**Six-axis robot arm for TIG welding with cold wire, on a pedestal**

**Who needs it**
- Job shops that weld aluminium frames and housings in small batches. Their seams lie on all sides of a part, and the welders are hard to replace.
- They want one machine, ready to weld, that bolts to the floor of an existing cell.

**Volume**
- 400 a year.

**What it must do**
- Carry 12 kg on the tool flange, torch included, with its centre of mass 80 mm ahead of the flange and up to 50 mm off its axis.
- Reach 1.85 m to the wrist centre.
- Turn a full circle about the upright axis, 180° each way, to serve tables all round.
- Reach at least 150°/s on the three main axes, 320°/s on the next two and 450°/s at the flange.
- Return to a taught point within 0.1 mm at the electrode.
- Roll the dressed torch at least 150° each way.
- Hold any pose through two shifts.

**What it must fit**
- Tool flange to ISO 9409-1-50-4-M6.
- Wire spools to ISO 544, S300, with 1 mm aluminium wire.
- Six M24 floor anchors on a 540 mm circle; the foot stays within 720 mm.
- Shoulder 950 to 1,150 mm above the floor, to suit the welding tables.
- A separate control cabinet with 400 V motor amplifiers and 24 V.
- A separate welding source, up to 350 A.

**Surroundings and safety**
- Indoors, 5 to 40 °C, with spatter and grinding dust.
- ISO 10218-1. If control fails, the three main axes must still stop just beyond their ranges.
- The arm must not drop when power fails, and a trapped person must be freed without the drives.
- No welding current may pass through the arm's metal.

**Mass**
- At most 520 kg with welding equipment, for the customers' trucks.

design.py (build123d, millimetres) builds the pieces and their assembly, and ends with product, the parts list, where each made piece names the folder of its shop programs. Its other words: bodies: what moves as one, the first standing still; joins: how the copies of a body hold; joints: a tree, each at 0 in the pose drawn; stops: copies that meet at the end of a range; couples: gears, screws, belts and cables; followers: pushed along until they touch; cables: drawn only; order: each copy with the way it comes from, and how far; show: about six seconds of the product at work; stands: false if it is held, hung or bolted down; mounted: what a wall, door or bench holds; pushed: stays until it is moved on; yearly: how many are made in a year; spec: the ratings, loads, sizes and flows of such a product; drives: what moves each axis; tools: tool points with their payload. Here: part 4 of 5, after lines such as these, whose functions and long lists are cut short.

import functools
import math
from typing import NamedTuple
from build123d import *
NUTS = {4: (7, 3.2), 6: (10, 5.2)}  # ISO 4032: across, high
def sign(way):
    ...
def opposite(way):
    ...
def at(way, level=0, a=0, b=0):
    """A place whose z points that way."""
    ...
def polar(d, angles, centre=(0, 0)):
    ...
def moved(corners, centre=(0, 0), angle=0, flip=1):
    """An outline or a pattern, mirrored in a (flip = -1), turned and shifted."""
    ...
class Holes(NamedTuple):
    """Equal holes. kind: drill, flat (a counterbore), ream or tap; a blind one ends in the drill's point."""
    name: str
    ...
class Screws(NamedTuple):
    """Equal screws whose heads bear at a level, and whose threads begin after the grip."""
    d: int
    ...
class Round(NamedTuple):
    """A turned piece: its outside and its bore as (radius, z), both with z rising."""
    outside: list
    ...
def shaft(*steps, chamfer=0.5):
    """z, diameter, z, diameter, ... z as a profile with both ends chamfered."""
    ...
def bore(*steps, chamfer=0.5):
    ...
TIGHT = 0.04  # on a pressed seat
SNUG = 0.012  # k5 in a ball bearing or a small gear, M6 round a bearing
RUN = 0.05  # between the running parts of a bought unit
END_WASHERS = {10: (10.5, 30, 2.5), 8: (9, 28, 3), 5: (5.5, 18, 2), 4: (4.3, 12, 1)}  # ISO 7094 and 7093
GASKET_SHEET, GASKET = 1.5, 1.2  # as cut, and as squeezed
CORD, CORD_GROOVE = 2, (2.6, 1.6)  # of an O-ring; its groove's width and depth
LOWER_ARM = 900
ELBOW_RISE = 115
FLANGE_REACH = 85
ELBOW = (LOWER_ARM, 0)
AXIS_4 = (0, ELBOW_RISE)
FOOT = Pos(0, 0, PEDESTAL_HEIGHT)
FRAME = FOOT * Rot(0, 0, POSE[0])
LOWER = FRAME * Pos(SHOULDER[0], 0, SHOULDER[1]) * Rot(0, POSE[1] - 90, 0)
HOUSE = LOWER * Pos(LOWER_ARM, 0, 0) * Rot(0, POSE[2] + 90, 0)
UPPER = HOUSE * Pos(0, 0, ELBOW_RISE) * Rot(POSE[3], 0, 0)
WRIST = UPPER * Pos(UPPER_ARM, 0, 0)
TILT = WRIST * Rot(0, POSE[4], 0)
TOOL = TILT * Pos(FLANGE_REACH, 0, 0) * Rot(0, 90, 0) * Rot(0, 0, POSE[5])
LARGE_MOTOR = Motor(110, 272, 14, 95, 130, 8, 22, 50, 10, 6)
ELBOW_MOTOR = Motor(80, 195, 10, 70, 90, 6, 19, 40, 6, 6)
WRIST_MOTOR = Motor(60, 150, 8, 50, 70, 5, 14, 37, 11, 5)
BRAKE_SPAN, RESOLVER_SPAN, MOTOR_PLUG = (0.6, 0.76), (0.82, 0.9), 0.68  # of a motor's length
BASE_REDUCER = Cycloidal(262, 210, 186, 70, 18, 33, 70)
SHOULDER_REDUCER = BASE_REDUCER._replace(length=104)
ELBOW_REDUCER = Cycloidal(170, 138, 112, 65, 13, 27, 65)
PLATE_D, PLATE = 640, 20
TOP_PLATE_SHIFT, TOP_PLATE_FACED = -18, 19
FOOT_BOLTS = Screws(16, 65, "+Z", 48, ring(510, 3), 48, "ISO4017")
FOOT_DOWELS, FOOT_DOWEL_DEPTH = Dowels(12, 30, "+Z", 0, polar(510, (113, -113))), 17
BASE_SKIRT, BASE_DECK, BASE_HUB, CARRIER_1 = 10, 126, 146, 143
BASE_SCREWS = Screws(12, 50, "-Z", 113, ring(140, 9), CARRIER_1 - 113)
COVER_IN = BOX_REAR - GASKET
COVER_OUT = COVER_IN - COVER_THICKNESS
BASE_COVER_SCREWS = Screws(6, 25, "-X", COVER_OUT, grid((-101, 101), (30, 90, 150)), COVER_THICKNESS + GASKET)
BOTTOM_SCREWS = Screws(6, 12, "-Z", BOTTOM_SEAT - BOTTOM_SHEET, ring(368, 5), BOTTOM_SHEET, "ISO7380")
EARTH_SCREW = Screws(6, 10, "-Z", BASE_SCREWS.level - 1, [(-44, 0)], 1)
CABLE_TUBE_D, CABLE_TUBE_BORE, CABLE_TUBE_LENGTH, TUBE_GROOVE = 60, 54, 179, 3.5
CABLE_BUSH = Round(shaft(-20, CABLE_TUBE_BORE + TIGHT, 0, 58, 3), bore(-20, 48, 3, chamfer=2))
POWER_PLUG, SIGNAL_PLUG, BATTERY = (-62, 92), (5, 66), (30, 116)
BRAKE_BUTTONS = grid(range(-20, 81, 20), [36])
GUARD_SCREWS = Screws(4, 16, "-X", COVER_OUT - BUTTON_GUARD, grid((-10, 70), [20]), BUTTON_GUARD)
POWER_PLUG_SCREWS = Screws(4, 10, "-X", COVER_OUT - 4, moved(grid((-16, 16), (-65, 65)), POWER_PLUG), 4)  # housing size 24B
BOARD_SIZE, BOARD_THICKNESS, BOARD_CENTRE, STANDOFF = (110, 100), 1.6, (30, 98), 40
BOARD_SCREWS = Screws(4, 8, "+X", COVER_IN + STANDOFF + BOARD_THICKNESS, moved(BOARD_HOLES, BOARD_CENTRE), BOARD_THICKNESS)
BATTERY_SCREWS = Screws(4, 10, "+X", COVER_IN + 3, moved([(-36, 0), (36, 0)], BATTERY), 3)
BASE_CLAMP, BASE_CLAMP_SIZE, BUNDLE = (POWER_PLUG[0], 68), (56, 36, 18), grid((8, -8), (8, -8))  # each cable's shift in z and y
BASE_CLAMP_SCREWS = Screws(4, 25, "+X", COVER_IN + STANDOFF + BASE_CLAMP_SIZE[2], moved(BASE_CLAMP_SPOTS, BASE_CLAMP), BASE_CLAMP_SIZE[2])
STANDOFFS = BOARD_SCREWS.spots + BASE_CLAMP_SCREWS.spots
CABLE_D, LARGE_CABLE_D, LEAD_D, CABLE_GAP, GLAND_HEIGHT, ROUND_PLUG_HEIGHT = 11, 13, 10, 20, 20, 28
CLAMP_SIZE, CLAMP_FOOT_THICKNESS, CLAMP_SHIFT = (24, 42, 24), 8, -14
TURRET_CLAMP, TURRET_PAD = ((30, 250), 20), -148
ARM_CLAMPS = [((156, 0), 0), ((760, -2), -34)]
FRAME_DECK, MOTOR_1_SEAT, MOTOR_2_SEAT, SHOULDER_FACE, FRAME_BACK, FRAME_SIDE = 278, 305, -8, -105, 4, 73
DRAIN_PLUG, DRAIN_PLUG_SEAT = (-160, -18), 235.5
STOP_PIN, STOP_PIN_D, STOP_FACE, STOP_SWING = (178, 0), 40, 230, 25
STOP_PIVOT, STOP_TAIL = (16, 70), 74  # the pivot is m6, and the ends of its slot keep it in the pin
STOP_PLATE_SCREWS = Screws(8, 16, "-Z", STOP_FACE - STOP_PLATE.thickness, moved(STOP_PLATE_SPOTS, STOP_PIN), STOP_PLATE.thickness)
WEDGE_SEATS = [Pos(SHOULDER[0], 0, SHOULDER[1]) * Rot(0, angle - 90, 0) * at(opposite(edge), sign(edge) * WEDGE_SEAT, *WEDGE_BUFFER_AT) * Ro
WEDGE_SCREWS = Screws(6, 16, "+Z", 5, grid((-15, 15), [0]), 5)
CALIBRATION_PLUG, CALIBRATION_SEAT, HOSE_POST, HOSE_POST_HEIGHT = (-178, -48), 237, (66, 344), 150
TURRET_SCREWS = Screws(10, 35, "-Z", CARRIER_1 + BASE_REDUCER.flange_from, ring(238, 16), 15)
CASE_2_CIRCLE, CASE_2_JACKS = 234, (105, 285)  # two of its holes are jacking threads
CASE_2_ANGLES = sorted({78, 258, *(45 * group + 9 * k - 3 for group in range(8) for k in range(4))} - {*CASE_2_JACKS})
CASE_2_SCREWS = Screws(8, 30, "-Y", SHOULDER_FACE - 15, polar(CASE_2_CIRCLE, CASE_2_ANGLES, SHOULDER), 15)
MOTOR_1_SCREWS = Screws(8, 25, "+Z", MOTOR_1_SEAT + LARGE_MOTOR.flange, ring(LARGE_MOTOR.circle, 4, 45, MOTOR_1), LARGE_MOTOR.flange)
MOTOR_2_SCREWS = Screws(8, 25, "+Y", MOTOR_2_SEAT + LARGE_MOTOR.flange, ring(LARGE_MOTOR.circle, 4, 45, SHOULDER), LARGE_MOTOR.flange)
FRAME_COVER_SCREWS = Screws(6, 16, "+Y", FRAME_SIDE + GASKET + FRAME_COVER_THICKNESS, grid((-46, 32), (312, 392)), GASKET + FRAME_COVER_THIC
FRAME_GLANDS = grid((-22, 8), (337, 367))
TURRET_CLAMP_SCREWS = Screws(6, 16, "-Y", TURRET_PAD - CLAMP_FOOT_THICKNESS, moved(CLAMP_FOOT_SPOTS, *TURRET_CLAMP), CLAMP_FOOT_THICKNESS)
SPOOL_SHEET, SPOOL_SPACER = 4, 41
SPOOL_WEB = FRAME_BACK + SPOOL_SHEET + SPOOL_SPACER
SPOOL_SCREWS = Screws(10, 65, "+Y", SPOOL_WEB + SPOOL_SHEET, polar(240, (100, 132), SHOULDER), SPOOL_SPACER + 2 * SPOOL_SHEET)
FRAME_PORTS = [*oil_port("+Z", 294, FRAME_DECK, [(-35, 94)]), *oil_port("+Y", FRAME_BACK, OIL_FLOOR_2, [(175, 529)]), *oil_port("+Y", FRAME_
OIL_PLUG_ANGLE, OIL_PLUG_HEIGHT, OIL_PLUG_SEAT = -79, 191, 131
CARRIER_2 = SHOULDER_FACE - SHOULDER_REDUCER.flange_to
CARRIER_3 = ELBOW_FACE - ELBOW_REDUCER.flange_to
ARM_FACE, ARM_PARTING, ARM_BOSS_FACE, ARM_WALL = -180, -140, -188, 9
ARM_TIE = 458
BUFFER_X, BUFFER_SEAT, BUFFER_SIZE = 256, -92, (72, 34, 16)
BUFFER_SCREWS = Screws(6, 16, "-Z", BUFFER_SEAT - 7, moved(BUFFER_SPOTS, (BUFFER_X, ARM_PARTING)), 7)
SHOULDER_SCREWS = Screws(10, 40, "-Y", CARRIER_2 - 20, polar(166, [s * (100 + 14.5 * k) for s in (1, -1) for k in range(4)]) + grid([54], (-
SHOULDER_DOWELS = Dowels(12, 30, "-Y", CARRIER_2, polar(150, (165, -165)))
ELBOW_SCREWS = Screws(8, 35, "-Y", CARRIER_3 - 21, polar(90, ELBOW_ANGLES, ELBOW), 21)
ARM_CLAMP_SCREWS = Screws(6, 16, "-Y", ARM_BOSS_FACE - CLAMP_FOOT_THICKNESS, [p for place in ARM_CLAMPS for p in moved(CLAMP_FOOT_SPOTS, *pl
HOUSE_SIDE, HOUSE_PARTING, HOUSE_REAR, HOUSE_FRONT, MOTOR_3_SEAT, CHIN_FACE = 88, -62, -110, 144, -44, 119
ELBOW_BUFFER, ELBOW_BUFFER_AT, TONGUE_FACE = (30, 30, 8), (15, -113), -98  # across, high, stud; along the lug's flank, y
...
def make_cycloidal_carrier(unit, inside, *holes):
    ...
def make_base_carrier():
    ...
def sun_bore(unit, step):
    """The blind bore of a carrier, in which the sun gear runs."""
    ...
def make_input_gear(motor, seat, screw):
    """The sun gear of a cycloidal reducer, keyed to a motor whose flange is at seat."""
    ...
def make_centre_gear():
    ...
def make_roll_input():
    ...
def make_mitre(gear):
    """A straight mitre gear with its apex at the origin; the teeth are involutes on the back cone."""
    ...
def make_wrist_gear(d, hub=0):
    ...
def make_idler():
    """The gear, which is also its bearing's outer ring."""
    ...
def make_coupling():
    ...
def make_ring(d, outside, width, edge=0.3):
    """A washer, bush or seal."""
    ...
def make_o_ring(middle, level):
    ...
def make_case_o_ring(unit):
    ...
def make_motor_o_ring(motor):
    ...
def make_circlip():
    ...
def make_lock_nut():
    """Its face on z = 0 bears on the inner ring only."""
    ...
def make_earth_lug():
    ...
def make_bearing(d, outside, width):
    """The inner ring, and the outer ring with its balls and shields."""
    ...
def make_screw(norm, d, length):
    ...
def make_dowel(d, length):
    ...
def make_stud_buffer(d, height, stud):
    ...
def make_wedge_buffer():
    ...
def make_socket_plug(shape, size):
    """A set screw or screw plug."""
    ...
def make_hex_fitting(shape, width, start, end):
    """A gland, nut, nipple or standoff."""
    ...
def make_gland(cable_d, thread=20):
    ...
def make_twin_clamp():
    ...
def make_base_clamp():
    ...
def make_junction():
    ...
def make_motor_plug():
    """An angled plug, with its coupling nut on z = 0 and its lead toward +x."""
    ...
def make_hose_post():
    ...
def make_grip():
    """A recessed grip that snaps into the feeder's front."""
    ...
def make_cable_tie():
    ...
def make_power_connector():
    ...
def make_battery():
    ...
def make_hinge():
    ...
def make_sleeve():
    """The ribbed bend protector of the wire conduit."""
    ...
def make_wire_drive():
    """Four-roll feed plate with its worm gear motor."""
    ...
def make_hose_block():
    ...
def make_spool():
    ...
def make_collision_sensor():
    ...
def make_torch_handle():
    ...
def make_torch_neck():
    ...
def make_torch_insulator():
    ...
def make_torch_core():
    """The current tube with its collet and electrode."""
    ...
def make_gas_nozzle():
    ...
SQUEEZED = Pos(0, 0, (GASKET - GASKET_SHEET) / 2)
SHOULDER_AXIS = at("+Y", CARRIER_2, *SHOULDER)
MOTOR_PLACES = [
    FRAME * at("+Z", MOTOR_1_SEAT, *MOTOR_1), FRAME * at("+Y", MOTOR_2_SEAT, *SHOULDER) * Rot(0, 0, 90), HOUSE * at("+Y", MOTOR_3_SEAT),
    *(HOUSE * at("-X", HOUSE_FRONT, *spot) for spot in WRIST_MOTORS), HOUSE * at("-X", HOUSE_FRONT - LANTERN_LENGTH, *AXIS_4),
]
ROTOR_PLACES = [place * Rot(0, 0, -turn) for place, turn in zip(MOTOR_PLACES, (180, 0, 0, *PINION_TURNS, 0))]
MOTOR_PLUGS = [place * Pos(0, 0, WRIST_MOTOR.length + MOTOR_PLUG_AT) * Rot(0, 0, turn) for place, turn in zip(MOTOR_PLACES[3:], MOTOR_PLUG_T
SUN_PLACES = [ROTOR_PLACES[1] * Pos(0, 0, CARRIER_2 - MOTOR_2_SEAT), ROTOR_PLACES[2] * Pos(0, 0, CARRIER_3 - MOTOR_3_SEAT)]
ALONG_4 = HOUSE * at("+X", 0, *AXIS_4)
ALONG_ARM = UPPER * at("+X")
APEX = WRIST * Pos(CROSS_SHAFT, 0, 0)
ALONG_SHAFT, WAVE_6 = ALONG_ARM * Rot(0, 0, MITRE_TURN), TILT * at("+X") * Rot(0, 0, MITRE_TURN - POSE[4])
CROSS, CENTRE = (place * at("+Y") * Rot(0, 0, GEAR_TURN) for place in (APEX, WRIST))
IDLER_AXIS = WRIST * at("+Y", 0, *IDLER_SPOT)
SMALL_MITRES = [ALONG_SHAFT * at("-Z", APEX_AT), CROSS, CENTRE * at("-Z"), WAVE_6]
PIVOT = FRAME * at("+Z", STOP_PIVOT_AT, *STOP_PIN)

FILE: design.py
CLAMP_FEET = [link * at("-Y", level, *centre) * Rot(0, 0, angle) for link, level, (centre, angle) in ((FRAME, TURRET_PAD, TURRET_CLAMP), *((LOWER, ARM_BOSS_FACE, c) for c in ARM_CLAMPS))]
CLAMPS = [*(foot * Pos(CLAMP_SHIFT, 0, CLAMP_FOOT_THICKNESS) for foot in CLAMP_FEET), HOUSE * at("-X", CABLE_BRACKET_SEAT, *ELBOW_CLAMP[0]) * Rot(0, 0, -ELBOW_CLAMP[1])]
FRAME_COVER_PLACE = FRAME * at("-Y", FRAME_COVER_SCREWS.level)
GLANDS = [*(FRAME * at("+Y", FRAME_COVER_SCREWS.level, *p) for p in FRAME_GLANDS), *(HOUSE * at("+X", LID_SCREWS.level, *p) for p in LID_GLANDS), HOUSE * at("+Y", CHIN_BACK - 1, *MOTOR_3_GLAND)]
PLUGS = [FRAME * Rot(0, 0, OIL_PLUG_ANGLE) * at("+X", OIL_PLUG_SEAT, 0, OIL_PLUG_HEIGHT), WRIST * at("+Z", WRIST_PLUG_SEAT, *WRIST_PLUG), FRAME * at("-Z", DRAIN_PLUG_SEAT, *DRAIN_PLUG)]
FILL_PLUGS = [link * at(holes.way, holes.level - sign(holes.way), *spot) for link, ports in ((FRAME, FRAME_PORTS), (HOUSE, HOUSE_PORTS + GEAR_HOUSING_PORTS), (TILT, TILT_PORT))
              for holes in ports[::2] for spot in holes.spots]
BIGHT = Rot(0, 0, HOSE_HEADING) * Pos(0, 0, HOSE_D / 2)
FLOOR_PLUG = BIGHT * at("-X", HOSE_BIGHT[0], HOSE_BIGHT[2], (HOSE_PLUG_D - HOSE_D) / 2)
SPOOL_AXIS = FRAME * at("+Y", SPOOL_SCREWS.level, *SPOOL_CENTRE)
SPOOL_ARM_PLACE = FRAME * at("-Y", SPOOL_SCREWS.level, *SPOOL_CENTRE)
CONDUIT_HOLDER_PLACE = FRAME * at("-Y", SPOOL_SCREWS.level, *SPOOL_ARM_SCREWS.spots[1]) * Rot(0, 0, CONDUIT_TILT)
FITTINGS = [  # sleeve, gas nipple, torch socket, wire inlet, control plug
    *(FEEDER * at("+X", PANEL_FACE, *p) for p in (WIRE_LINE, GAS_NIPPLE, TORCH_SOCKET)),
    *(FEEDER * at("-X", -CASE_END, *p) for p in (WIRE_LINE, CONTROL_PLUG)),
]
TORCH = TOOL * Pos(TORCH_OFFSET, 0, 0)
CONNECTORS = [CONDUIT_HOLDER_PLACE * at("+Y", 12, *CONDUIT_SPOT), TORCH * at("-Z", TORCH_CLAMP_AT, GUIDE_OFFSET)]
GUIDE_TIP = TORCH * Pos(GUIDE_OFFSET - GUIDE_TUBE_PATH[2], 0, GUIDE_TUBE_AT + GUIDE_TUBE_PATH[0]) * Rot(0, -GUIDE_TUBE_PATH[1], 0) * Pos(GUIDE_TUBE_PATH[2], 0, GUIDE_TUBE_PATH[3])

CLAMP_SCREW = Screws(6, 30, "+Z", CLAMP_SIZE[2], [(0, 0)], CLAMP_SIZE[2])
CARRIER_THREADS = [screws.seen("-Z", -screws.grip, moved(screws.spots, shift)).tapped(screws.length - screws.grip + 3)
                   for screws, shift in ((BASE_SCREWS, (0, 0)), (SHOULDER_SCREWS, (0, 0)), (ELBOW_SCREWS, (-LOWER_ARM, 0)))]
CENTRE_GEAR_THREADS = CENTRE_WHEEL_SCREWS.seen("+Z", CENTRE_WHEEL_AT - CARRIER_1 + CENTRE_WHEEL_WEB[1]).tapped(15)
UNIT_5_THREADS = TILT_SCREWS.seen("-Z", TILT_SCREWS.level).tapped(10)
UNIT_6_THREADS = FLANGE_SCREWS.seen("+Z", FLANGE_SCREWS.level + FLANGE_REACH).tapped(10)
HOSE_BLOCK_THREADS = HOSE_BLOCK_SCREWS.seen("+Z", HOSE_BLOCK_SCREWS.grip, moved(HOSE_BLOCK_SCREWS.spots, (-HOSE_BLOCK[0], 0))).tapped(16)


def end_screw(motor, length):
    washer = END_WASHERS[motor.screw][2]
    return Screws(motor.screw, length, "-Z", -motor.reach - washer, [(0, 0)], washer + 1)


SCREWS = {  # name: (body, place, screws), ...
    "Foot bolt": [("base", FOOT, FOOT_BOLTS)],
    "Base screw": [("base", FOOT, BASE_SCREWS)],
    "Bottom plate screw": [("base", FOOT, BOTTOM_SCREWS)],
    "Earth screw": [("base", FOOT, EARTH_SCREW)],
    "Base cover screw": [("base", FOOT, BASE_COVER_SCREWS)],
    "Connector screw": [("base", FOOT, POWER_PLUG_SCREWS), ("base", FOOT, BATTERY_SCREWS)],
    "Board screw": [("base", FOOT, BOARD_SCREWS)],
    "Guard screw": [("base", FOOT, GUARD_SCREWS)],
    "Base clamp screw": [("base", FOOT, BASE_CLAMP_SCREWS)],
    "Turret screw": [("frame", FRAME, TURRET_SCREWS)],
    "Centre wheel screw": [("centre gear", FRAME * Pos(0, 0, CENTRE_WHEEL_AT), CENTRE_WHEEL_SCREWS)],
    "Large motor screw": [("frame", FRAME, MOTOR_1_SCREWS), ("frame", FRAME, MOTOR_2_SCREWS)],
    "Large end screw": [("rotor 1", ROTOR_PLACES[0], end_screw(LARGE_MOTOR, 20))],
    "Large sun screw": [("rotor 2", SUN_PLACES[0], SUN_SCREWS[0])],
    "Small sun screw": [("rotor 3", SUN_PLACES[1], SUN_SCREWS[1])],
    "Stop plate screw": [("frame", FRAME, STOP_PLATE_SCREWS)],
    "Wedge screw": [("frame", FRAME * seat, WEDGE_SCREWS) for seat in WEDGE_SEATS],
    "Shoulder case screw": [("frame", FRAME, CASE_2_SCREWS)],
    "Frame cover screw": [("frame", FRAME, FRAME_COVER_SCREWS)],
    "Clamp foot screw": [("frame", FRAME, TURRET_CLAMP_SCREWS), ("lower arm", LOWER, ARM_CLAMP_SCREWS)],
    "Clamp screw": [(body, place, CLAMP_SCREW) for body, place in zip(("frame", "lower arm", "lower arm", "arm house"), CLAMPS)],
    "Shoulder screw": [("lower arm", LOWER, SHOULDER_SCREWS)],
    "Elbow screw": [("lower arm", LOWER, ELBOW_SCREWS)],
    "Buffer screw": [("lower arm", LOWER, BUFFER_SCREWS)],
    "Elbow case screw": [("arm house", HOUSE, CASE_3_SCREWS)],
    "Elbow motor screw": [("arm house", HOUSE, MOTOR_3_SCREWS)],
    "Gear housing screw": [("arm house", HOUSE, GEAR_HOUSING_SCREWS)],
    "Arm house cover screw": [("arm house", HOUSE, HATCH_SCREWS)],
    "Gland lid screw": [("arm house", HOUSE, LID_SCREWS)],
    "Junction screw": [("arm house", HOUSE, JUNCTION_SCREWS)],
    "Cable bracket screw": [("arm house", HOUSE, CABLE_BRACKET_SCREWS)],
    "Motor plate screw": [("arm house", HOUSE, PLATE_SCREWS), ("arm house", HOUSE, WRIST_MOTOR_SCREWS)],
    "Lantern screw": [("arm house", HOUSE, MOTOR_6_SCREWS)],
    "Small end screw": [(f"rotor {k + 1}", ROTOR_PLACES[k], end_screw(WRIST_MOTOR, 12)) for k in (3, 4)],
    "Roll reducer screw": [("arm house", HOUSE, UNIT_4_SCREWS)],
    "Clamp ring screw": [("arm house", HOUSE, CLAMP_RING_SCREWS)],
    "Flexspline screw": [("upper arm", UPPER, FLEXSPLINE_SCREWS)],
    "Keeper screw": [("upper arm", ALONG_ARM * Pos(0, 0, CENTRING_RING_AT), KEEPER_SCREWS)],
    "Mitre screw": [("rotor 6", SMALL_MITRES[0], MITRE_SCREW), ("cross shaft", CROSS, MITRE_SCREW), ("centre shaft", CENTRE, CENTRE_SCREW), ("wave 6", WAVE_6, MITRE_SCREW)],
    "Gear screw": [("cross shaft", CROSS, GEAR_SCREW), ("centre shaft", CENTRE, GEAR_SCREW), ("upper arm", IDLER_AXIS, AXLE_SCREW)],
    "Wrist screw": [("upper arm", UPPER, WRIST_SCREWS)],
    "Cheek screw": [("upper arm", WRIST, UNIT_5_SCREWS), ("upper arm", WRIST, CARTRIDGE_SCREWS)],
    "Wrist cover screw": [("upper arm", WRIST, WRIST_COVER_SCREWS)],
    "Tilt screw": [("tilt body", TILT, TILT_SCREWS)],
    "Turn reducer screw": [("tilt body", TILT, UNIT_6_SCREWS)],
    "Flange screw": [("tool", TOOL, FLANGE_SCREWS), ("tool", TOOL, SENSOR_SCREWS)],
    "Adapter screw": [("tool", TOOL, ADAPTER_SCREWS)],
    "Holder screw": [("tool", TOOL, HOLDER_SCREWS)],
    "Holder side screw": [("tool", TOOL, HOLDER_SIDE_SCREWS)],
    "Torch clamp screw": [("tool", TOOL, TORCH_CLAMP_SCREWS)],
    "Bracket screw": [("arm house", HOUSE, screws) for screws in BRACKET_SCREWS],
    "Insulator screw": [("arm house", HOUSE, INSULATOR_SCREWS)],
    "Feeder screw": [("arm house", HOUSE, FEEDER_SCREWS)],
    "Hose block screw": [("arm house", HOUSE, HOSE_BLOCK_SCREWS)],
    "Wire drive screw": [("arm house", FEEDER, WIRE_DRIVE_SCREWS)],
    "Case screw": [("arm house", FEEDER, screws) for screws in CASE_SCREWS],
    "Hinge screw": [("arm house", FEEDER, HINGE_SCREWS)],
    "Spool holder screw": [("frame", FRAME, SPOOL_SCREWS)],
    "Spool arm bolt": [("frame", FRAME, SPOOL_ARM_SCREWS)],
    "Spool lip screw": [("frame", SPOOL_ARM_PLACE * SPOOL_FRONT_LIP, SPOOL_LIP_SCREW)],
    "Spool cap screw": [("frame", SPOOL_AXIS, SPOOL_CAP_SCREW)],
}
WASHERS = ("Large end", "Small end", "Keeper", "Mitre", "Gear", "Spool cap")  # a large one under each screw of that name
DOWELS = {  # name: (body, place, dowels, the piece that they are pressed into), ...
    "Large dowel": [("base", FOOT, FOOT_DOWELS, "Top plate"), ("lower arm", LOWER, SHOULDER_DOWELS, "Shoulder reducer carrier")],
    "Housing dowel": [("arm house", HOUSE, GEAR_HOUSING_DOWELS, "Arm house")],
    "Wrist dowel": [("upper arm", UPPER, WRIST_DOWEL, "Upper arm")],
    "Small dowel": [("upper arm", WRIST, WRIST_COVER_DOWELS, "Wrist housing"), ("tool", TOOL, HOLDER_DOWELS, "Collision sensor")],
    "Short dowel": [("tool", TOOL, OUTPUT_DOWEL, "Tool flange"), ("tool", TOOL, SENSOR_DOWEL, "Torch adapter")],
    "Flange dowel": [("tool", TOOL, FLANGE_DOWEL, "Tool flange")],
    "Spool dowel": [("frame", SPOOL_AXIS, SPOOL_DOWEL, "Spool axle")],
}


def screwed(name):
    return [place * at(s.way, s.level, *spot) * make_screw(s.norm, s.d, s.length) for _, place, s in SCREWS[name] for spot in s.spots]


def washers(name):
    return [place * at(opposite(s.way), s.level, *spot) * make_ring(*END_WASHERS[s.d], 0) for _, place, s in SCREWS[f"{name} screw"] for spot in s.spots]


def pinned(name):
    return [place * at(s.way, s.level - sign(s.way) * s.length / 2, *spot) * make_dowel(s.d, s.length) for _, place, s, _ in DOWELS[name] for spot in s.spots]


def nuts(name):
    (_, place, screws), = SCREWS[name]
    width, high = NUTS[screws.d]
    nut = make_hex_fitting(Round(shaft(0, width - 1, high), bore(0, screws.d, high, chamfer=0)), width, 0, high)
    return each([place * at(screws.way, screws.level, *spot) * at("-Z", -screws.grip) for spot in screws.spots], nut)


def each(places, piece):
    return [place * piece for place in places]


if __name__ == "__main__":
    main_bearing, tube_bearing, cross_bearing, shaft_bearing, tilt_bearing = (make_bearing(*size) for size in (MAIN_BEARING, TUBE_BEARING, CROSS_BEARING, SHAFT_BEARING, TILT_BEARING))
    tube_bearings = [ALONG_ARM * Pos(0, 0, x) for x in (DRIVE_TUBE_AT, FRONT_BEARING)]
    bushes = [ALONG_ARM * at("+Z", DRIVE_TUBE_AT), ALONG_ARM * at("-Z", DRIVE_TUBE_END), CROSS * at("+Z", TUBE_MITRE.front), CROSS * at("-Z", CROSS_TUBE_END), CENTRE * at("-Z", CROSS_TUBE_END)]
    thrust_washers = [*(place * at("+Z", SMALL_MITRE.back) for place in SMALL_MITRES[:2]), CROSS * at("-Z", GEAR_ROWS[1])]
    set_screws = [*(TORCH * at(way, level, 0, GUIDE_BLOCK_AT + z) for way, level, z in GUIDE_SET_SCREWS),
                  ALONG_ARM * Pos(0, 0, BEND_WHEEL_AT) * at("+X", DRIVE_TUBE_D / 2 - FLAT + 6, *BEND_WHEEL_THREAD.spots[0])]
    standoff = make_hex_fitting(Round(shaft(-6, 4, 1), shaft(STANDOFF - 10, 4, STANDOFF, chamfer=0)), 7, 0, STANDOFF)
    assembly = Compound(children=[
        make_floor_plate(),  # Floor plate-1
        Pos(0, 0, PLATE) * make_column(),  # Column-1
        FOOT * Pos(0, 0, -TOP_PLATE_FACED) * make_top_plate(),  # Top plate-1
        FOOT * make_base(),  # Base-1
        FOOT * Pos(0, 0, BOTTOM_SCREWS.level) * make_bottom_plate(),  # Bottom plate-1
        FOOT * at("+Z", BASE_SCREWS.level, *EARTH_SCREW.spots[0]) * make_earth_lug(),  # Earth lug-1
        *each([FOOT * at("+Z", FOOT_BOLTS.level - 3, *p) for p in FOOT_BOLTS.spots], make_ring(17, 30, 3, 0)),  # Foot washer
        FOOT * at("+X", COVER_IN) * SQUEEZED * make_base_gasket(),  # Base gasket-1
        FOOT * make_base_cover(),  # Base cover-1
        FOOT * at("-X", COVER_OUT, *POWER_PLUG) * Rot(0, 0, 180) * make_power_connector(),  # Power connector-1
        FOOT * at("-X", COVER_OUT, *SIGNAL_PLUG) * turned_piece(Round(shaft(-14, 20, 0, 30, 22, 24, 55))),  # Signal connector-1
        *each([FOOT * at("-X", COVER_OUT, *p) for p in BRAKE_BUTTONS], turned_piece(Round(shaft(-18, 12, 0, 16, 3, 10, 5)))),  # Brake button
        FOOT * at("+X", GUARD_SCREWS.level) * make_button_guard(),  # Button guard-1
        FOOT * at("+X", COVER_IN, *BATTERY) * make_battery(),  # Battery-1
        *each([FOOT * at("+X", COVER_IN, *p) for p in STANDOFFS], standoff),  # Standoff

        FOOT * at("+X", COVER_IN + STANDOFF, *BASE_CLAMP) * make_base_clamp(),  # Base clamp-1
        FOOT * at("+X", COVER_IN + STANDOFF, *BOARD_CENTRE) * make_measurement_board(),  # Measurement board-1
        FOOT * Pos(0, 0, BASE_SCREWS.level) * make_cable_tube(),  # Cable tube-1
        *each([FOOT * at("-Z", BASE_SCREWS.level), FOOT * at("+Z", BASE_SCREWS.level + CABLE_TUBE_LENGTH)], turned_piece(CABLE_BUSH)),  # Cable bush
        FOOT * Pos(0, 0, CARRIER_1) * make_base_carrier(),  # Base reducer carrier-1
        FOOT * Pos(0, 0, CARRIER_1) * make_o_ring(CABLE_TUBE_D + CORD_GROOVE[1], TUBE_GROOVE + CORD_GROOVE[0] / 2),  # Tube O-ring-1
        *each([FRAME * Pos(0, 0, CARRIER_1), FRAME * SHOULDER_AXIS], make_case_o_ring(BASE_REDUCER)),  # Large case O-ring
        *each(MOTOR_PLACES[:2], make_motor_o_ring(LARGE_MOTOR)),  # Large flange O-ring
        FRAME * Pos(0, 0, CARRIER_1) * make_cycloidal_case(BASE_REDUCER, TURRET_SCREWS, TURRET_SCREWS.spots),  # Base reducer case-1
        FRAME * Pos(0, 0, CARRIER_1) * make_centre_gear(),  # Base reducer input-1
        FRAME * Pos(0, 0, CENTRE_WHEEL_AT) * make_centre_wheel(),  # Centre wheel-1
        FRAME * make_frame(),  # Frame-1
        FRAME * Pos(0, 0, FRAME_DECK) * make_ring(CABLE_TUBE_D, 75, 8),  # Tube seal-1
        PIVOT * make_stop_pin(),  # Stop pin-1
        PIVOT * at("+X", -STOP_PIVOT[1] / 2) * make_dowel(STOP_PIVOT[0] + SNUG, STOP_PIVOT[1]),  # Stop pivot-1
        FRAME * at("+Z", STOP_PLATE_SCREWS.level, *STOP_PIN) * make_stop_plate(),  # Stop plate-1
        *each([PIVOT, PIVOT * Rot(0, 0, 180)], make_pin_buffer()),  # Pin buffer
        *each([FRAME * seat for seat in WEDGE_SEATS], make_wedge_buffer()),  # Wedge buffer
        FRAME * at("-Z", CALIBRATION_SEAT, *CALIBRATION_PLUG) * make_hex_fitting(Round(shaft(-10, 8, 0, 12, 29)), 14, 19, 27),  # Calibration plug-1
        FRAME * at("+Y", FRAME_SIDE, *HOSE_POST) * make_hose_post(),  # Hose post-1
        FLOOR_PLUG * turned_piece(Round(shaft(0, 36, 30, HOSE_PLUG_D, 100, chamfer=2))),  # Hose plug-1
        *each(PLUGS, make_socket_plug(Round(shaft(-8, 10, 0, 14, 3)), 5)),  # Screw plug
        *each(FILL_PLUGS, make_socket_plug(Round(shaft(-8, 10, 0)), 5)),  # Fill plug
        *each(MOTOR_PLACES[:2], make_stator(LARGE_MOTOR)),  # Large motor stator
        *each(ROTOR_PLACES[:2], make_rotor(LARGE_MOTOR)),  # Large motor rotor
        *each(MOTOR_PLACES[:2], make_motor_ring(LARGE_MOTOR, *BRAKE_SPAN)),  # Large motor brake
        *each(MOTOR_PLACES[:2], make_motor_ring(LARGE_MOTOR, *RESOLVER_SPAN)),  # Large motor resolver
        ROTOR_PLACES[0] * Pos(0, 0, -LARGE_MOTOR.reach) * make_frame_pinion(),  # Frame pinion-1
        FRAME * at("-Y", FRAME_SIDE + GASKET) * SQUEEZED * make_frame_gasket(),  # Frame gasket-1
        FRAME_COVER_PLACE * make_frame_cover(),  # Frame cover-1
        *each([GLANDS[k] for k in (0, 2, 4, 5)], make_gland(CABLE_D)),  # Gland
        *each([GLANDS[k] for k in (1, 3)], make_gland(LARGE_CABLE_D)),  # Large gland
        GLANDS[-1] * make_gland(LEAD_D, MOTOR_3_GLAND_D),  # Small gland-1
        FRAME * SHOULDER_AXIS * make_cycloidal_case(SHOULDER_REDUCER, CASE_2_SCREWS, *(polar(CASE_2_CIRCLE, [-a for a in angles]) for angles in (CASE_2_ANGLES, CASE_2_JACKS))),  # Shoulder reducer case-1
        LOWER * at("+Y", CARRIER_2) * make_cycloidal_carrier(SHOULDER_REDUCER, sun_bore(SHOULDER_REDUCER, 72), CARRIER_THREADS[1], SHOULDER_DOWELS.seen("-Z", 0).reamed()),  # Shoulder reducer carrier-1
        SUN_PLACES[0] * make_input_gear(LARGE_MOTOR, MOTOR_2_SEAT - CARRIER_2, SUN_SCREWS[0]),  # Shoulder reducer input-1
        LOWER * make_lower_arm(),  # Lower arm-1
        LOWER * at("-Z", BUFFER_SEAT, BUFFER_X, ARM_PARTING) * make_buffer(),  # Buffer-1
        *each([LOWER * at("-Z", BUFFER_SEAT, *p) for p in BUFFER_SCREWS.spots], turned_piece(BUFFER_SLEEVE)),  # Buffer sleeve
        *each([LOWER * seat for seat in ELBOW_SEATS], make_stud_buffer(*ELBOW_BUFFER)),  # Elbow buffer
        *each(CLAMP_FEET, make_clamp_foot()),  # Clamp foot
        *each(CLAMPS, make_twin_clamp()),  # Twin clamp
        LOWER * Pos(ARM_TIE, 0, 0) * make_cable_tie(),  # Cable tie-1
        LOWER * at("+Y", CARRIER_3, *ELBOW) * make_cycloidal_carrier(ELBOW_REDUCER, sun_bore(ELBOW_REDUCER, 36), CARRIER_THREADS[2]),  # Elbow reducer carrier-1
        HOUSE * at("+Y", CARRIER_3) * make_cycloidal_case(ELBOW_REDUCER, CASE_3_SCREWS, CASE_3_SCREWS.spots, CASE_3_JACKS),  # Elbow reducer case-1
        SUN_PLACES[1] * make_input_gear(ELBOW_MOTOR, MOTOR_3_SEAT - CARRIER_3, SUN_SCREWS[1]),  # Elbow reducer input-1
        HOUSE * at("+Y", CARRIER_3) * make_case_o_ring(ELBOW_REDUCER),  # Elbow case O-ring-1
        MOTOR_PLACES[2] * make_motor_o_ring(ELBOW_MOTOR),  # Elbow flange O-ring-1
        MOTOR_PLACES[2] * make_stator(ELBOW_MOTOR),  # Elbow motor stator-1
        ROTOR_PLACES[2] * make_rotor(ELBOW_MOTOR),  # Elbow motor rotor-1
        MOTOR_PLACES[2] * make_motor_ring(ELBOW_MOTOR, *BRAKE_SPAN),  # Elbow motor brake-1
        MOTOR_PLACES[2] * make_motor_ring(ELBOW_MOTOR, *RESOLVER_SPAN),  # Elbow motor resolver-1
        HOUSE * make_arm_house(),  # Arm house-1
        HOUSE * at("+X", HATCH_IN) * SQUEEZED * make_arm_house_gasket(),  # Arm house gasket-1
        HOUSE * make_arm_house_cover(),  # Arm house cover-1
        HOUSE * at("+X", CHIN_FACE) * make_gland_lid(),  # Gland lid-1
        HOUSE * make_junction(),  # Junction-1
        HOUSE * make_gear_housing(),  # Gear housing-1
        HOUSE * at("+X", CABLE_BRACKET_SEAT) * make_cable_bracket(),  # Cable bracket-1
        HOUSE * at("+X", HOUSE_FRONT) * make_motor_plate(),  # Motor plate-1
        HOUSE * at("-X", HOUSE_FRONT, *AXIS_4) * make_lantern(),  # Lantern-1
        *each(MOTOR_PLACES[3:], make_stator(WRIST_MOTOR, False)),  # Wrist motor stator
        *each(ROTOR_PLACES[3:], make_rotor(WRIST_MOTOR)),  # Wrist motor rotor
        *each(MOTOR_PLACES[3:], make_motor_ring(WRIST_MOTOR, *BRAKE_SPAN)),  # Wrist motor brake
        *each(MOTOR_PLACES[3:], make_motor_ring(WRIST_MOTOR, *RESOLVER_SPAN)),  # Wrist motor resolver
        *each(MOTOR_PLUGS, make_motor_plug()),  # Motor plug
        *each([ROTOR_PLACES[3] * at("+Z", -WRIST_MOTOR.reach), ROTOR_PLACES[4] * at("-Z", -WRIST_MOTOR.shoulder)], make_motor_pinion()),  # Motor pinion
        ALONG_ARM * Pos(0, 0, ROLL_WHEEL_AT) * make_roll_wheel(),  # Roll wheel-1
        ALONG_ARM * at("-Z", ROLL_WHEEL_AT) * make_circlip(),  # Circlip-1
        ALONG_ARM * Pos(0, 0, BEND_WHEEL_AT) * make_bend_wheel(),  # Bend wheel-1
        ALONG_4 * make_coupling(),  # Coupling-1
        ALONG_4 * turned_piece(UNIT_4[0], [UNIT_4_SCREWS.seen("-Z", UNIT_4_SCREWS.level, moved(UNIT_4_SCREWS.spots, (0, -ELBOW_RISE))).clear()]),  # Roll reducer case-1
        ALONG_ARM * turned_piece(UNIT_4[1], [FLEXSPLINE_SCREWS.seen("-Z", FLEXSPLINE_SCREWS.level).clear()]),  # Roll reducer output-1
        ALONG_ARM * make_roll_input(),  # Roll reducer input-1
        *each([ALONG_ARM * Pos(0, 0, x) for x in MAIN_BEARING_AT], main_bearing[0]),  # Main bearing inner
        *each([ALONG_4 * Pos(0, 0, x) for x in MAIN_BEARING_AT], main_bearing[1]),  # Main bearing outer
        ALONG_4 * Pos(0, 0, CLAMP_RING_SCREWS.level) * make_clamp_ring(),  # Clamp ring-1
        ALONG_4 * at("-Z", NOSE_END) * make_ring(*ARM_SEAL),  # Arm seal-1
        ALONG_ARM * Pos(0, 0, MAIN_SHOULDER) * make_seal_track(),  # Seal track-1
        UPPER * make_upper_arm(),  # Upper arm-1
        ALONG_ARM * at("-Z", MAIN_BEARING_AT[0]) * make_lock_nut(),  # Lock nut-1
        ALONG_ARM * Pos(0, 0, JOURNAL_SEAL_AT) * make_ring(*JOURNAL_SEAL),  # Journal seal-1
        ALONG_ARM * Pos(0, 0, CENTRING_RING_AT) * make_centring_ring(),  # Centring ring-1
        *each(tube_bearings, tube_bearing[0]),  # Tube bearing inner
        *each(tube_bearings, tube_bearing[1]),  # Tube bearing outer
        ALONG_ARM * make_drive_tube(),  # Drive tube-1
        *each(bushes, make_ring(BUSH_BORE, BUSH[0] + TIGHT, BUSH[1])),  # Shaft bush
        ALONG_ARM * Pos(0, 0, MIDDLE_BUSH_AT) * make_ring(BUSH_BORE, MIDDLE_BUSH[0] + TIGHT, MIDDLE_BUSH[1]),  # Middle bush-1
        ALONG_SHAFT * make_drive_shaft(),  # Drive shaft-1
        APEX * at("-X", -TUBE_MITRE.back - SHIM) * make_mitre_spacer(),  # Mitre spacer-1
        APEX * at("-X", -TUBE_MITRE.back) * make_ring(*TUBE_SHIM, 0),  # Tube shim-1
        WAVE_6 * at("+Z", SMALL_MITRE.back) * make_ring(*SMALL_SHIM, 0),  # Small shim-1
        *each([APEX * at("-X"), CROSS], make_mitre(TUBE_MITRE)),  # Tube mitre
        *each(SMALL_MITRES, make_mitre(SMALL_MITRE)),  # Small mitre
        *each(thrust_washers, make_ring(*THRUST_WASHER, 0)),  # Thrust washer
        WRIST * make_wrist_housing(),  # Wrist housing-1
        WRIST * make_wrist_cover(),  # Wrist cover-1
        WRIST * at("-Y", WRIST_CAP_FACE + 8) * make_side_cap(),  # Side cap-1
        APEX * at("+Y") * make_bearing_cartridge(),  # Bearing cartridge-1
        CROSS * make_cross_tube(),  # Cross tube-1
        CROSS * make_cross_shaft(),  # Cross shaft-1
        CROSS * at("-Z", FAR_BEARING) * cross_bearing[0],  # Cross bearing inner-1
        CROSS * at("-Z", FAR_BEARING) * cross_bearing[1],  # Cross bearing outer-1
        CENTRE * make_centre_shaft(),  # Centre shaft-1
        CENTRE * Pos(0, 0, -CENTRE_BEARING) * shaft_bearing[0],  # Shaft bearing inner-1
        CENTRE * Pos(0, 0, -CENTRE_BEARING) * shaft_bearing[1],  # Shaft bearing outer-1
        *each([place * Pos(0, 0, GEAR_ROWS[0]) for place in (CROSS, CENTRE)], make_wrist_gear(TUBE_MITRE.bore, GEAR_ROWS[0] - FAR_BEARING)),  # Tube gear
        *each([place * Pos(0, 0, GEAR_ROWS[1]) for place in (CROSS, CENTRE)], make_wrist_gear(SMALL_MITRE.bore)),  # Shaft gear
        IDLER_AXIS * make_idler_axle(),  # Idler axle-1
        *each([IDLER_AXIS * Pos(0, 0, y) for y in GEAR_ROWS], make_idler()),  # Idler gear
        *each([IDLER_AXIS * Pos(0, 0, IDLER_PAD - k * IDLER_RING[2]) for k in (2, 1)], make_ring(*IDLER_RING)),  # Idler ring
        WRIST * at("+Y") * turned_piece(UNIT_5[0], [UNIT_5_SCREWS.seen("+Z", UNIT_5_SCREWS.level).clear()]),  # Bend reducer case-1
        TILT * at("+Y") * turned_piece(UNIT_5[1], [UNIT_5_THREADS]),  # Bend reducer output-1
        CENTRE * flatted_shaft(UNIT_5[2], TUBE_MITRE.bore, CROSS_TUBE_FLATS[1:]),  # Bend reducer input-1
        TILT * make_tilt_body(),  # Tilt body-1
        TILT * at("-Y") * make_trunnion(),  # Trunnion-1
        TILT * at("+Y", NEAR_BEARING) * tilt_bearing[0],  # Tilt bearing inner-1
        WRIST * at("+Y", NEAR_BEARING) * tilt_bearing[1],  # Tilt bearing outer-1
        TILT * at("+X") * turned_piece(UNIT_6[0], [UNIT_6_SCREWS.seen("+Z", UNIT_6_SCREWS.level).clear(), UNIT_6_MARK]),  # Turn reducer case-1
        TOOL * Pos(0, 0, -FLANGE_REACH) * turned_piece(UNIT_6[1], [UNIT_6_THREADS, OUTPUT_DOWEL.seen("+Z", UNIT_6_FACE).reamed()]),  # Turn reducer output-1
        WAVE_6 * flatted_shaft(UNIT_6[2], SMALL_MITRE.bore, UNIT_6_FLATS, [MITRE_SCREW.tapped()]),  # Turn reducer input-1
        TOOL * make_tool_flange(),  # Tool flange-1
        TOOL * make_torch_adapter(),  # Torch adapter-1
        TOOL * make_collision_sensor(),  # Collision sensor-1
        TOOL * make_torch_holder(),  # Torch holder-1
        TORCH * Pos(0, 0, TORCH_CLAMP_AT) * make_torch_clamp(),  # Torch clamp-1
        TORCH * make_torch_handle(),  # Torch handle-1
        TORCH * make_torch_core(),  # Torch core-1
        TORCH * make_torch_insulator(),  # Torch insulator-1
        TORCH * Pos(0, 0, HEAT_SHIELD[0]) * make_ring(TORCH_CORE, TORCH_NECK, HEAT_SHIELD[1] - HEAT_SHIELD[0]),  # Heat shield-1
        TORCH * make_torch_neck(),  # Torch neck-1
        TORCH * make_gas_nozzle(),  # Gas nozzle-1
        TORCH * Pos(0, 0, GUIDE_BLOCK_AT) * make_guide_block(),  # Guide block-1
        TORCH * Pos(GUIDE_OFFSET, 0, GUIDE_TUBE_AT) * make_guide_tube(),  # Guide tube-1
        *each(set_screws, make_socket_plug(Round(shaft(-6, 4, 0, chamfer=0.4)), 2)),  # Set screw
        HOUSE * Pos(0, 0, BRACKET_TOP) * make_feeder_bracket(),  # Feeder bracket-1
        HOUSE * Pos(0, 0, FEEDER_FLOOR - INSULATOR) * make_insulating_board(),  # Insulating board-1
        HOUSE * at("+Z", FEEDER_FLOOR - INSULATOR, *HOSE_BLOCK) * make_hose_block(),  # Hose block-1
        *each([HOUSE * Pos(*p, TAIL_END) * Rot(0, TAIL_LEAN, 0) * at("-Z") for p in WATER_TAILS], turned_piece(Round(shaft(0, 11, 9, 7, 12, 9, 22), bore(0, 4, 22)))),  # Hose coupling
        *each([HOUSE * at("+Z", FEEDER_FLOOR, *p) for p in INSULATOR_SCREWS.spots + HOSE_BLOCK_SCREWS.spots], make_ring(*INSULATOR_WASHER, 0)),  # Insulator washer
        FEEDER * make_feeder_case(),  # Feeder case-1
        *each([FEEDER * at(h.way, h.level, *p) for h in FEEDER_CASE_HOLES for p in h.spots], turned_piece(Round(shaft(-5, 8.7, -CASE_SHEET, CLINCH_HOLE + 0.08, 0, chamfer=0.2), bore(-5, 5, 0, chamfer=0)))),  # Clinch nut
        FEEDER * at("+X", CASE_END) * make_feeder_panel(),  # Feeder panel-1
        FEEDER * make_grip(),  # Grip-1
        FEEDER * Pos(0, 0, CASE_TOP - CASE_SHEET) * make_feeder_side(),  # Feeder side-1
        FEEDER * Pos(0, 0, CASE_TOP - CASE_SHEET) * make_feeder_lid(),  # Feeder lid-1
        *each([FEEDER * Pos(x, CASE_SEAM, CASE_TOP) for x in HINGES], make_hinge()),  # Hinge
        FEEDER * make_wire_drive(),  # Wire drive-1
        FEEDER * at("+Y", 0, *FEED_ROLL) * turned_piece(Round(shaft(-6, 30, 8 - RUN, 10, 30))),  # Feed roll-1
        FITTINGS[0] * make_sleeve(),  # Conduit sleeve-1
        *each([FITTINGS[1], FITTINGS[3]], make_hex_fitting(Round(shaft(-10, 16, 0, 14, 22, 11, 42), bore(-10, CONDUIT_D + 0.5, 22, CONDUIT_D, 42)), 19, 0, 6)),  # Nipple
        *each([FITTINGS[2], FITTINGS[4]], turned_piece(Round(shaft(-10, 16, 0, 30, 8, 36, ROUND_PLUG_HEIGHT, chamfer=1)))),  # Round plug
        *each([place * at("-Z", -sheets * CASE_SHEET) for place, sheets in zip(FITTINGS, (2, 2, 2, 1, 1))], make_hex_fitting(Round(shaft(0, 20, 5), bore(0, 16, 5)), 22, 0, 5)),  # Panel nut
        FRAME * at("-Y", FRAME_BACK + SPOOL_SHEET, *SPOOL_CENTRE) * make_spool_foot(),  # Spool foot-1
        *each([FRAME * at("-Y", SPOOL_WEB, *p) for p in SPOOL_SCREWS.spots], make_spool_spacer()),  # Spool spacer
        SPOOL_ARM_PLACE * make_spool_arm(),  # Spool arm-1
        CONDUIT_HOLDER_PLACE * make_conduit_holder(),  # Conduit holder-1

        *each(CONNECTORS, make_hex_fitting(CONDUIT_INSULATOR, 13, 0, CONNECTOR_COLLAR)),  # Conduit insulator
        *each(CONNECTORS, turned_piece(CONDUIT_CONNECTOR)),  # Conduit connector
        SPOOL_AXIS * make_spool_axle(),  # Spool axle-1
        SPOOL_AXIS * Pos(0, 0, SPOOL_COLLAR) * make_spool(),  # Spool-1
        SPOOL_AXIS * Pos(0, 0, SPOOL_SIDE) * make_ring(*SPOOL_FELT, 0),  # Friction washer-1
        SPOOL_AXIS * Pos(0, 0, SPOOL_SIDE + SPOOL_FELT[2]) * make_spool_cap(),  # Spool cap-1
        SPOOL_AXIS * Pos(0, 0, SPOOL_SPRING_AT) * make_spool_spring(),  # Spool spring-1
        *screwed("Foot bolt"),  # Foot bolt
        *screwed("Base screw"),  # Base screw
        *screwed("Base cover screw"),  # Base cover screw
        *screwed("Connector screw"),  # Connector screw
        *screwed("Board screw"),  # Board screw
        *screwed("Turret screw"),  # Turret screw
        *screwed("Centre wheel screw"),  # Centre wheel screw
        *screwed("Large motor screw"),  # Large motor screw
        *screwed("Large end screw"),  # Large end screw
        *screwed("Stop plate screw"),  # Stop plate screw
        *screwed("Guard screw"),  # Guard screw
        *screwed("Base clamp screw"),  # Base clamp screw
        *screwed("Junction screw"),  # Junction screw
        *screwed("Clamp ring screw"),  # Clamp ring screw
        *screwed("Keeper screw"),  # Keeper screw
        *screwed("Gear screw"),  # Gear screw
        *screwed("Shoulder case screw"),  # Shoulder case screw
        *screwed("Frame cover screw"),  # Frame cover screw
        *screwed("Clamp foot screw"),  # Clamp foot screw
        *screwed("Clamp screw"),  # Clamp screw
        *screwed("Shoulder screw"),  # Shoulder screw
        *screwed("Elbow screw"),  # Elbow screw
        *screwed("Buffer screw"),  # Buffer screw
        *screwed("Elbow case screw"),  # Elbow case screw
        *screwed("Elbow motor screw"),  # Elbow motor screw
        *screwed("Gear housing screw"),  # Gear housing screw
        *screwed("Arm house cover screw"),  # Arm house cover screw
        *screwed("Gland lid screw"),  # Gland lid screw
        *screwed("Cable bracket screw"),  # Cable bracket screw
        *screwed("Motor plate screw"),  # Motor plate screw
        *screwed("Lantern screw"),  # Lantern screw
        *screwed("Small end screw"),  # Small end screw
        *screwed("Roll reducer screw"),  # Roll reducer screw
        *screwed("Flexspline screw"),  # Flexspline screw
        *screwed("Wrist screw"),  # Wrist screw
        *screwed("Cheek screw"),  # Cheek screw
        *screwed("Wrist cover screw"),  # Wrist cover screw
        *screwed("Tilt screw"),  # Tilt screw
        *screwed("Turn reducer screw"),  # Turn reducer screw
        *screwed("Flange screw"),  # Flange screw
        *screwed("Adapter screw"),  # Adapter screw
        *screwed("Holder screw"),  # Holder screw
        *screwed("Torch clamp screw"),  # Torch clamp screw
        *screwed("Bracket screw"),  # Bracket screw
        *screwed("Feeder screw"),  # Feeder screw
        *screwed("Hose block screw"),  # Hose block screw
        *screwed("Wire drive screw"),  # Wire drive screw
        *screwed("Case screw"),  # Case screw
        *screwed("Hinge screw"),  # Hinge screw
        *screwed("Spool holder screw"),  # Spool holder screw
        *screwed("Spool arm bolt"),  # Spool arm bolt
        *screwed("Spool cap screw"),  # Spool cap screw
        *screwed("Bottom plate screw"),  # Bottom plate screw
        *screwed("Earth screw"),  # Earth screw
        *screwed("Large sun screw"),  # Large sun screw
        *screwed("Small sun screw"),  # Small sun screw
        *screwed("Mitre screw"),  # Mitre screw
        *screwed("Insulator screw"),  # Insulator screw
        *screwed("Wedge screw"),  # Wedge screw
        *screwed("Holder side screw"),  # Holder side screw
        *screwed("Spool lip screw"),  # Spool lip screw
        *washers("Large end"),  # Large end washer
        *washers("Small end"),  # Small end washer
        *washers("Keeper"),  # Keeper washer
        *washers("Mitre"),  # Mitre washer
        *washers("Gear"),  # Gear washer
        *washers("Spool cap"),  # Spool cap washer
        *pinned("Large dowel"),  # Large dowel
        *pinned("Housing dowel"),  # Housing dowel
        *pinned("Wrist dowel"),  # Wrist dowel
        *pinned("Small dowel"),  # Small dowel
        *pinned("Short dowel"),  # Short dowel
        *pinned("Flange dowel"),  # Flange dowel
        *pinned("Spool dowel"),  # Spool dowel
        *nuts("Insulator screw"),  # Insulator nut
        *nuts("Hinge screw"),  # Hinge nut
    ])


# ---------------------------------------------------------------- product

def point(place, *local):
    return [round(v, 3) for v in (place * Pos(*(local or (0, 0, 0)))).position]


def toward(place, way):
    local = [sign(way) * (k == way[1]) for k in "XYZ"] if isinstance(way, str) else way
    return [round(v, 7) for v in ((place * Pos(*local)).position - place.position).normalized()]


def copies(name, *numbers):
    return [f"{name}-{k}" for k in numbers]


def ones(*names):
    return [f"{name}-1" for name in names]


def pairs(*names):
    return [copy for name in names for copy in copies(name, 1, 2)]


def fastener_copies(name, index):
    counts = [len(entry[2].spots) for entry in (SCREWS | DOWELS)[name.replace("washer", "screw")]]
    return copies(name, *range(sum(counts[:index]) + 1, sum(counts[:index + 1]) + 1))


def threads(holes):
    return [{"male": False, "d": holes.d, "pitch": holes.pitch, "from": point(at(holes.way, holes.level, *p)), "to": point(at(holes.way, holes.level, *p), 0, 0, -holes.depth)} for p in holes.spots]


def stem(d, pitch, length, top=0):
    return [{"male": True, "d": d, "pitch": pitch, "from": [0, 0, top], "to": [0, 0, top - length]}]


def bought(name, grams, finish="steel", material="steel", **more):
    return {"bought": name, "grams": grams, "finish": finish, "material": material, **more}


WHITE, BLACK = "#ecebe6 paint", "#262626 paint"
MADE = [  # material, finish, pieces
    ("mild steel S235", WHITE, ["Floor plate", "Column", "Top plate", "Bottom plate", "Frame cover", "Clamp foot", "Cable bracket"]),
    ("mild steel S235", BLACK, ["Feeder bracket", "Spool arm"]),
    ("mild steel S235", "zinc steel", ["Spool foot", "Stop plate"]),
    ("mild steel S235", "steel", ["Clamp ring"]),
    ("steel DC01", BLACK, ["Feeder case", "Feeder panel", "Feeder side", "Feeder lid"]),
    ("cast iron", WHITE, ["Base"]),
    ("ductile iron", WHITE, ["Frame", "Lower arm"]),
    ("aluminium A356", WHITE, ["Base cover", "Arm house", "Arm house cover", "Gear housing", "Upper arm", "Wrist housing", "Wrist cover"]),
    ("aluminium 6061-T6", WHITE, ["Gland lid", "Side cap", "Tilt body"]),
    ("aluminium 6061-T6", "aluminium", ["Button guard", "Motor plate", "Lantern", "Centring ring", "Bearing cartridge", "Torch holder", "Guide block", "Spool spacer", "Spool axle", "Spool cap"]),
    ("aluminium 6061-T6", BLACK, ["Torch adapter", "Torch clamp"]),
    ("case-hardening steel 16MnCr5", "steel", ["Centre wheel", "Frame pinion", "Motor pinion", "Roll wheel", "Bend wheel"]),
    ("alloy steel 42CrMo4", "steel", ["Drive tube", "Drive shaft", "Cross tube", "Cross shaft", "Centre shaft"]),
    ("steel C45", "steel", ["Cable tube", "Trunnion", "Mitre spacer", "Idler axle"]),
    ("spring steel", "steel", ["Spool spring"]),
    ("steel C45", "zinc steel", ["Tool flange"]),
    ("alloy steel 42CrMo4", "zinc steel", ["Stop pin"]),
    ("bearing steel 100Cr6", "steel", ["Seal track"]),
    ("TPU", "#c8922e rubber", ["Pin buffer"]),
    ("brass C260", "brass", ["Guide tube"]),
    ("phenolic laminate", "#6b4130 plastic", ["Insulating board"]),
    ("phenolic laminate", "#262626 plastic", ["Conduit holder"]),
    ("rubber NBR", "black rubber", ["Buffer", "Base gasket", "Frame gasket", "Arm house gasket"]),
    ("FR4", "green plastic", ["Measurement board"]),
]
MOTORS = {  # what is bought; grams of stator, rotor, brake and resolver
    "Large motor": ("AC servo motor 400 V 3.5 kW 11 Nm 9 A with 24 V brake, resolver and shaft seal", (7600, 2900, 1200, 300)),
    "Elbow motor": ("AC servo motor 400 V 1 kW 3.2 Nm 2.4 A with 24 V brake, resolver and shaft seal", (2700, 1100, 550, 150)),
    "Wrist motor": ("AC servo motor 400 V 400 W 1.27 Nm 1.2 A with 24 V brake, resolver and shaft seal", (1000, 430, 280, 90)),
}
MOTOR_PARTS = {"stator": WHITE, "rotor": "steel", "brake": "blackened steel", "resolver": "copper"}
# The reducers have their catalogue size's ratio and torque, with flanges and hole patterns to the robot maker's order
REDUCERS = {  # what is bought; the output's name and threads; grams of case, output and input
    "Base reducer": ("hollow cycloidal reducer, size 100C, 36.75:1, 980 Nm, with seal and main bearings for 2450 Nm of tilt, 4900 Nm for a moment", "carrier", CARRIER_THREADS[0], (6000, 10500, 2700)),
    "Shoulder reducer": ("cycloidal reducer, size 160N, 156:1, 1600 Nm, with main bearings and seal", "carrier", CARRIER_THREADS[1], (6500, 15200, 400)),
    "Elbow reducer": ("cycloidal reducer, size 42N, 161:1, 412 Nm, with main bearings and seal", "carrier", CARRIER_THREADS[2], (2800, 3900, 200)),
    "Roll reducer": ("hollow strain wave reducer, size 32, 50:1, 76 Nm, cup component set with supported wave generator", "output", None, (1500, 240, 560)),
    "Bend reducer": ("hollow high-torque strain wave reducer, size 20, 50:1, 33 Nm, with crossed roller bearing and seal", "output", UNIT_5_THREADS, (440, 230, 140)),
    "Turn reducer": ("flat strain wave reducer, size 17, 50:1, 11 Nm, with crossed roller bearing", "output", UNIT_6_THREADS, (210, 190, 100)),
}
BEARINGS = {"Main bearing": ("angular contact ball bearing 71914, 70x100x16, of a matched pair with light preload", 340), "Cross bearing": ("double row ball bearing 3003-2RS, 17x35x14", 55),
            "Shaft bearing": ("double row ball bearing 30/7-2RS, 7x19x10", 12), "Tilt bearing": ("ball bearing 61810-2RS, 50x65x7", 52), "Tube bearing": ("ball bearing 61903-2RS, 17x30x7", 18)}
BRIGHT_SCREWS = ("Foot", "Bracket", "Case", "Spool", "Torch", "Holder", "Connector", "Board", "Motor plate", "Lantern", "Centre", "Cheek", "Tilt", "Flexspline", "Roll", "Small", "Flange", "Hinge", "Hose", "Feeder", "Wire", "Adapter", "Turn ",
                 "Large end", "Large sun", "Bottom", "Earth", "Mitre", "Insulator", "Guard", "Base clamp", "Junction", "Clamp ring", "Keeper", "Gear screw", "Stop plate")
CONNECTOR_NAME = "insulated wire conduit connector M10x1 with collet and nut for 7 mm"
IDLER_NAME = "hardened and ground idler gear m1 z58 with built-in ball bearing, bore 8"
TORCH_NAME, WIRE_DRIVE_NAME = "water-cooled TIG machine torch 400 A", "four-roll wire drive with worm gear motor 24 V 40 W and tachometer"

pieces = {name: {"folder": name.lower().replace(" ", "_"), "material": material, "finish": finish} for material, finish, names in MADE for name in names}
for name, ((_, _, screws), *_) in SCREWS.items():
    pieces[name] = {"bought": f"{screws.norm} M{screws.d}x{screws.length}", "finish": "zinc steel" if name.startswith(BRIGHT_SCREWS) else WHITE}
for name, ((_, _, dowels, _), *_) in DOWELS.items():
    pieces[name] = {"bought": f"ISO2338 {dowels.d}x{dowels.length}"}
for name in WASHERS:
    hole, d, thickness = END_WASHERS[SCREWS[f"{name} screw"][0][2].d]
    pieces[f"{name} washer"] = bought(f"large washer {hole}x{d}x{thickness}", round((d ** 2 - hole ** 2) * thickness / 160))
for name, (unit, weights) in MOTORS.items():
    pieces |= {f"{name} {part}": bought(unit, grams, finish) for (part, finish), grams in zip(MOTOR_PARTS.items(), weights)}
for name, (unit, output, holes, weights) in REDUCERS.items():
    pieces[f"{name} case"] = bought(unit, weights[0], WHITE)
    pieces[f"{name} {output}"] = bought(unit, weights[1], threads=threads(holes) if holes else [])
    pieces[f"{name} input"] = bought(unit, weights[2])
for name, (unit, grams) in BEARINGS.items():
    pieces |= {f"{name} inner": bought(unit, 0.4 * grams), f"{name} outer": bought(unit, 0.6 * grams)}
for name, d in {"Tube": 60, "Large case": 205, "Elbow case": 134, "Large flange": 95, "Elbow flange": 70}.items():
    pieces[f"{name} O-ring"] = bought(f"O-ring {d}x{CORD} NBR", round(d / 80, 1), "black rubber", "rubber NBR")
pieces["Base reducer input"]["threads"] = threads(CENTRE_GEAR_THREADS)
pieces["Turn reducer input"]["threads"] = threads(MITRE_SCREW.tapped())
for name, motor in zip(MOTORS, (LARGE_MOTOR, ELBOW_MOTOR, WRIST_MOTOR)):
    pieces[f"{name} rotor"]["threads"] = threads(end_thread(motor))
pieces["Wrist motor stator"]["threads"] = stem(MOTOR_SOCKET[0], 1, MOTOR_SOCKET[1], WRIST_MOTOR.length + MOTOR_SOCKET[1])
pieces |= {
    "Foot washer": {"bought": "ISO7089 M16"},
    "Hinge nut": {"bought": "ISO4032 M4"},
    "Insulator nut": {"bought": "ISO4032 M6"},
    "Lock nut": bought("slotted lock nut DIN 70852 M70x1.5", 150, threads=threads(Holes("", "+Z", LOCK_NUT[2], [(0, 0)], LOCK_NUT[0], LOCK_NUT[2], fine=LOCK_NUT_PITCH))),
    "Stop pivot": bought("hardened dowel pin ISO 8734 16x70", 110),
    "Set screw": {"bought": "ISO4026 M4x6"},
    "Insulator washer": bought("large washer 6.4x18x1.6", 3, "zinc steel"),
    "Screw plug": bought("screw plug M10x1 with captive seal", 8, threads=stem(10, 1, 8)),
    "Fill plug": bought("taper plug DIN 906 M10x1", 3, threads=stem(10, 1, 8)),
    "Buffer sleeve": bought("collar sleeve 6.6x8x7, collar 16", 2, "zinc steel"),
    "Tube seal": bought("rotary shaft seal 60x75x8 NBR", 22, "black rubber", "rubber NBR"),
    "Arm seal": bought("rotary shaft seal 80x100x7 NBR", 35, "black rubber", "rubber NBR"),
    "Journal seal": bought("rotary shaft seal 22x32x7 NBR", 5, "black rubber", "rubber NBR"),
    "Cable bush": bought("edge protection bush for a tube of bore 54", 14, "black plastic", "PA6"),
    "Wedge buffer": bought("polyurethane stop buffer 60x40x40, 92 Shore A, bonded to a 5 mm steel base", 190, "white rubber", "TPU"),
    "Elbow buffer": bought("polyurethane stop buffer 30x30, 92 Shore A, with M8 stud", 38, "white rubber", "TPU", threads=stem(8, 1.25, 10)),
    "Calibration plug": bought("hexagon protection plug M8", 30, WHITE, threads=stem(8, 1.25, 10)),
    "Middle bush": bought("sintered bronze bush 10x12x15", 4, "bronze", "sintered bronze"),
    "Shaft bush": bought("sintered bronze bush 10x13x16", 6, "bronze", "sintered bronze"),
    "Coupling": bought("bellows coupling 30x34 with clamp hubs, bores 14 keyed and 10, 4.5 Nm", 60, "aluminium", "aluminium"),
    "Tube mitre": bought("hardened and ground mitre gear m1.5 z32, bore 17 with flat", 70),
    "Small mitre": bought("hardened and ground mitre gear m1.25 z20, bore 8 with flat", 16),
    "Thrust washer": bought("bronze thrust washer 10x20x1.5, graded from 1 to 2 in steps of 0.05", 3, "bronze", "sintered bronze"),
    "Tube shim": bought("shim washer DIN 988 17x24x0.5, thickness chosen at assembly", 0.9),
    "Small shim": bought("shim washer DIN 988 8x14x0.5, thickness chosen at assembly", 0.4),
    "Circlip": bought("retaining ring DIN 471 35x1.5", 4, "blackened steel", "spring steel", flexible=True),
    "Tube gear": bought("hardened and ground spur gear m1 z32 with hub, bore 17 with flat", 33),
    "Shaft gear": bought("hardened and ground spur gear m1 z32, bore 8 with flat", 35),
    "Idler gear": bought(IDLER_NAME, 117),
    "Idler ring": bought(IDLER_NAME, 5),
    "Gland": bought("cable gland M20x1.5 for 7 to 13 mm", 28, WHITE, "brass", threads=stem(20, 1.5, 6)),
    "Large gland": bought("cable gland M20x1.5 for 10 to 14 mm", 28, WHITE, "brass", threads=stem(20, 1.5, 6)),
    "Small gland": bought("split cable gland M25x1.5 for 10 mm", 30, WHITE, "PA6", threads=stem(MOTOR_3_GLAND_D, 1.5, 6)),
    "Base clamp": bought("split strain relief block, 2 x 11 and 2 x 13", 32, "black plastic", "PA6"),
    "Junction": bought("potted harness breakout 46x44x15, two cables to four leads, 630 V", 50, "grey plastic", "PA6-GF30"),
    "Motor plug": bought("keyed angled hybrid motor plug M17, 4 poles 630 V 9 A and 8 poles 60 V", 55, "zinc steel", "zinc",
                         threads=threads(Holes("", "-Z", 0, [(0, 0)], MOTOR_SOCKET[0], MOTOR_SOCKET[1] - MOTOR_PLUG_AT, fine=1))),
    "Twin clamp": bought("split twin cable clamp, 2 x 11", 30, WHITE, "PA6"),
    "Cable tie": bought("cable tie 4x200", 2, "black plastic", "PA6", flexible=True),
    "Power connector": bought("keyed modular heavy-duty connector, size 24B, 18 poles 690 V 40 A, 12 poles 10 A and earth, with seal and hood", 750, "#3c3d3f paint", "aluminium"),
    "Signal connector": bought("keyed round signal connector, 12 poles, 60 V 7 A", 90, "zinc steel", "brass", threads=stem(20, 1.5, 14)),
    "Brake button": bought("sealed brake release push button M12, changeover contact, 24 V 2 A", 10, "black plastic", "PA6", threads=stem(12, 1, 18)),
    "Earth lug": bought("ring terminal M6 for a 4 mm2 earth wire", 2, "copper", "copper"),
    "Battery": bought("primary battery pack 3.6 V with protection fuse and plug", 70, "blue plastic", "ABS"),
    "Standoff": bought("hexagon spacer M4x40, male and female", 12, "brass", "brass", threads=stem(4, 0.7, 6) + threads(Holes("", "+Z", STANDOFF, [(0, 0)], 4, 10))),
    "Collision sensor": bought("torch collision sensor 24 V, break contact", 550, "#77787a paint", "aluminium", threads=threads(HOLDER_SCREWS.tapped(12))),
    "Torch handle": bought(TORCH_NAME, 220, "black plastic", "PA6-GF30"),
    "Torch neck": bought(TORCH_NAME, 190, "chrome", "brass"),
    "Torch core": bought(TORCH_NAME, 160, "copper", "copper"),
    "Torch insulator": bought(TORCH_NAME, 30, "black plastic", "PPS-GF40"),
    "Heat shield": bought(TORCH_NAME, 2, "white plastic", "PTFE"),
    "Gas nozzle": bought(TORCH_NAME, 20, "#c77bb5 plastic", "ceramic"),
    "Hose block": bought("hose pack coupling for welding current, gas and water", 300, "black plastic", "PA6-GF30", threads=threads(HOSE_BLOCK_THREADS)),
    "Hose plug": bought("keyed hose pack plug for welding current, gas, water and 7 control poles", 350, "black plastic", "PA6-GF30"),
    "Hose post": bought("hose pack holder with split clamping eye, 150 long, M10 stud", 230, BLACK, threads=stem(10, 1.5, 12)),
    "Hose coupling": bought("self-closing quick coupling for a 7 mm water hose", 10, "brass", "brass"),
    "Grip": bought("snap-in recessed grip 76x30", 7, "black plastic", "PA6", flexible=True),
    "Wire drive": bought(WIRE_DRIVE_NAME, 2300, "aluminium", "aluminium"),
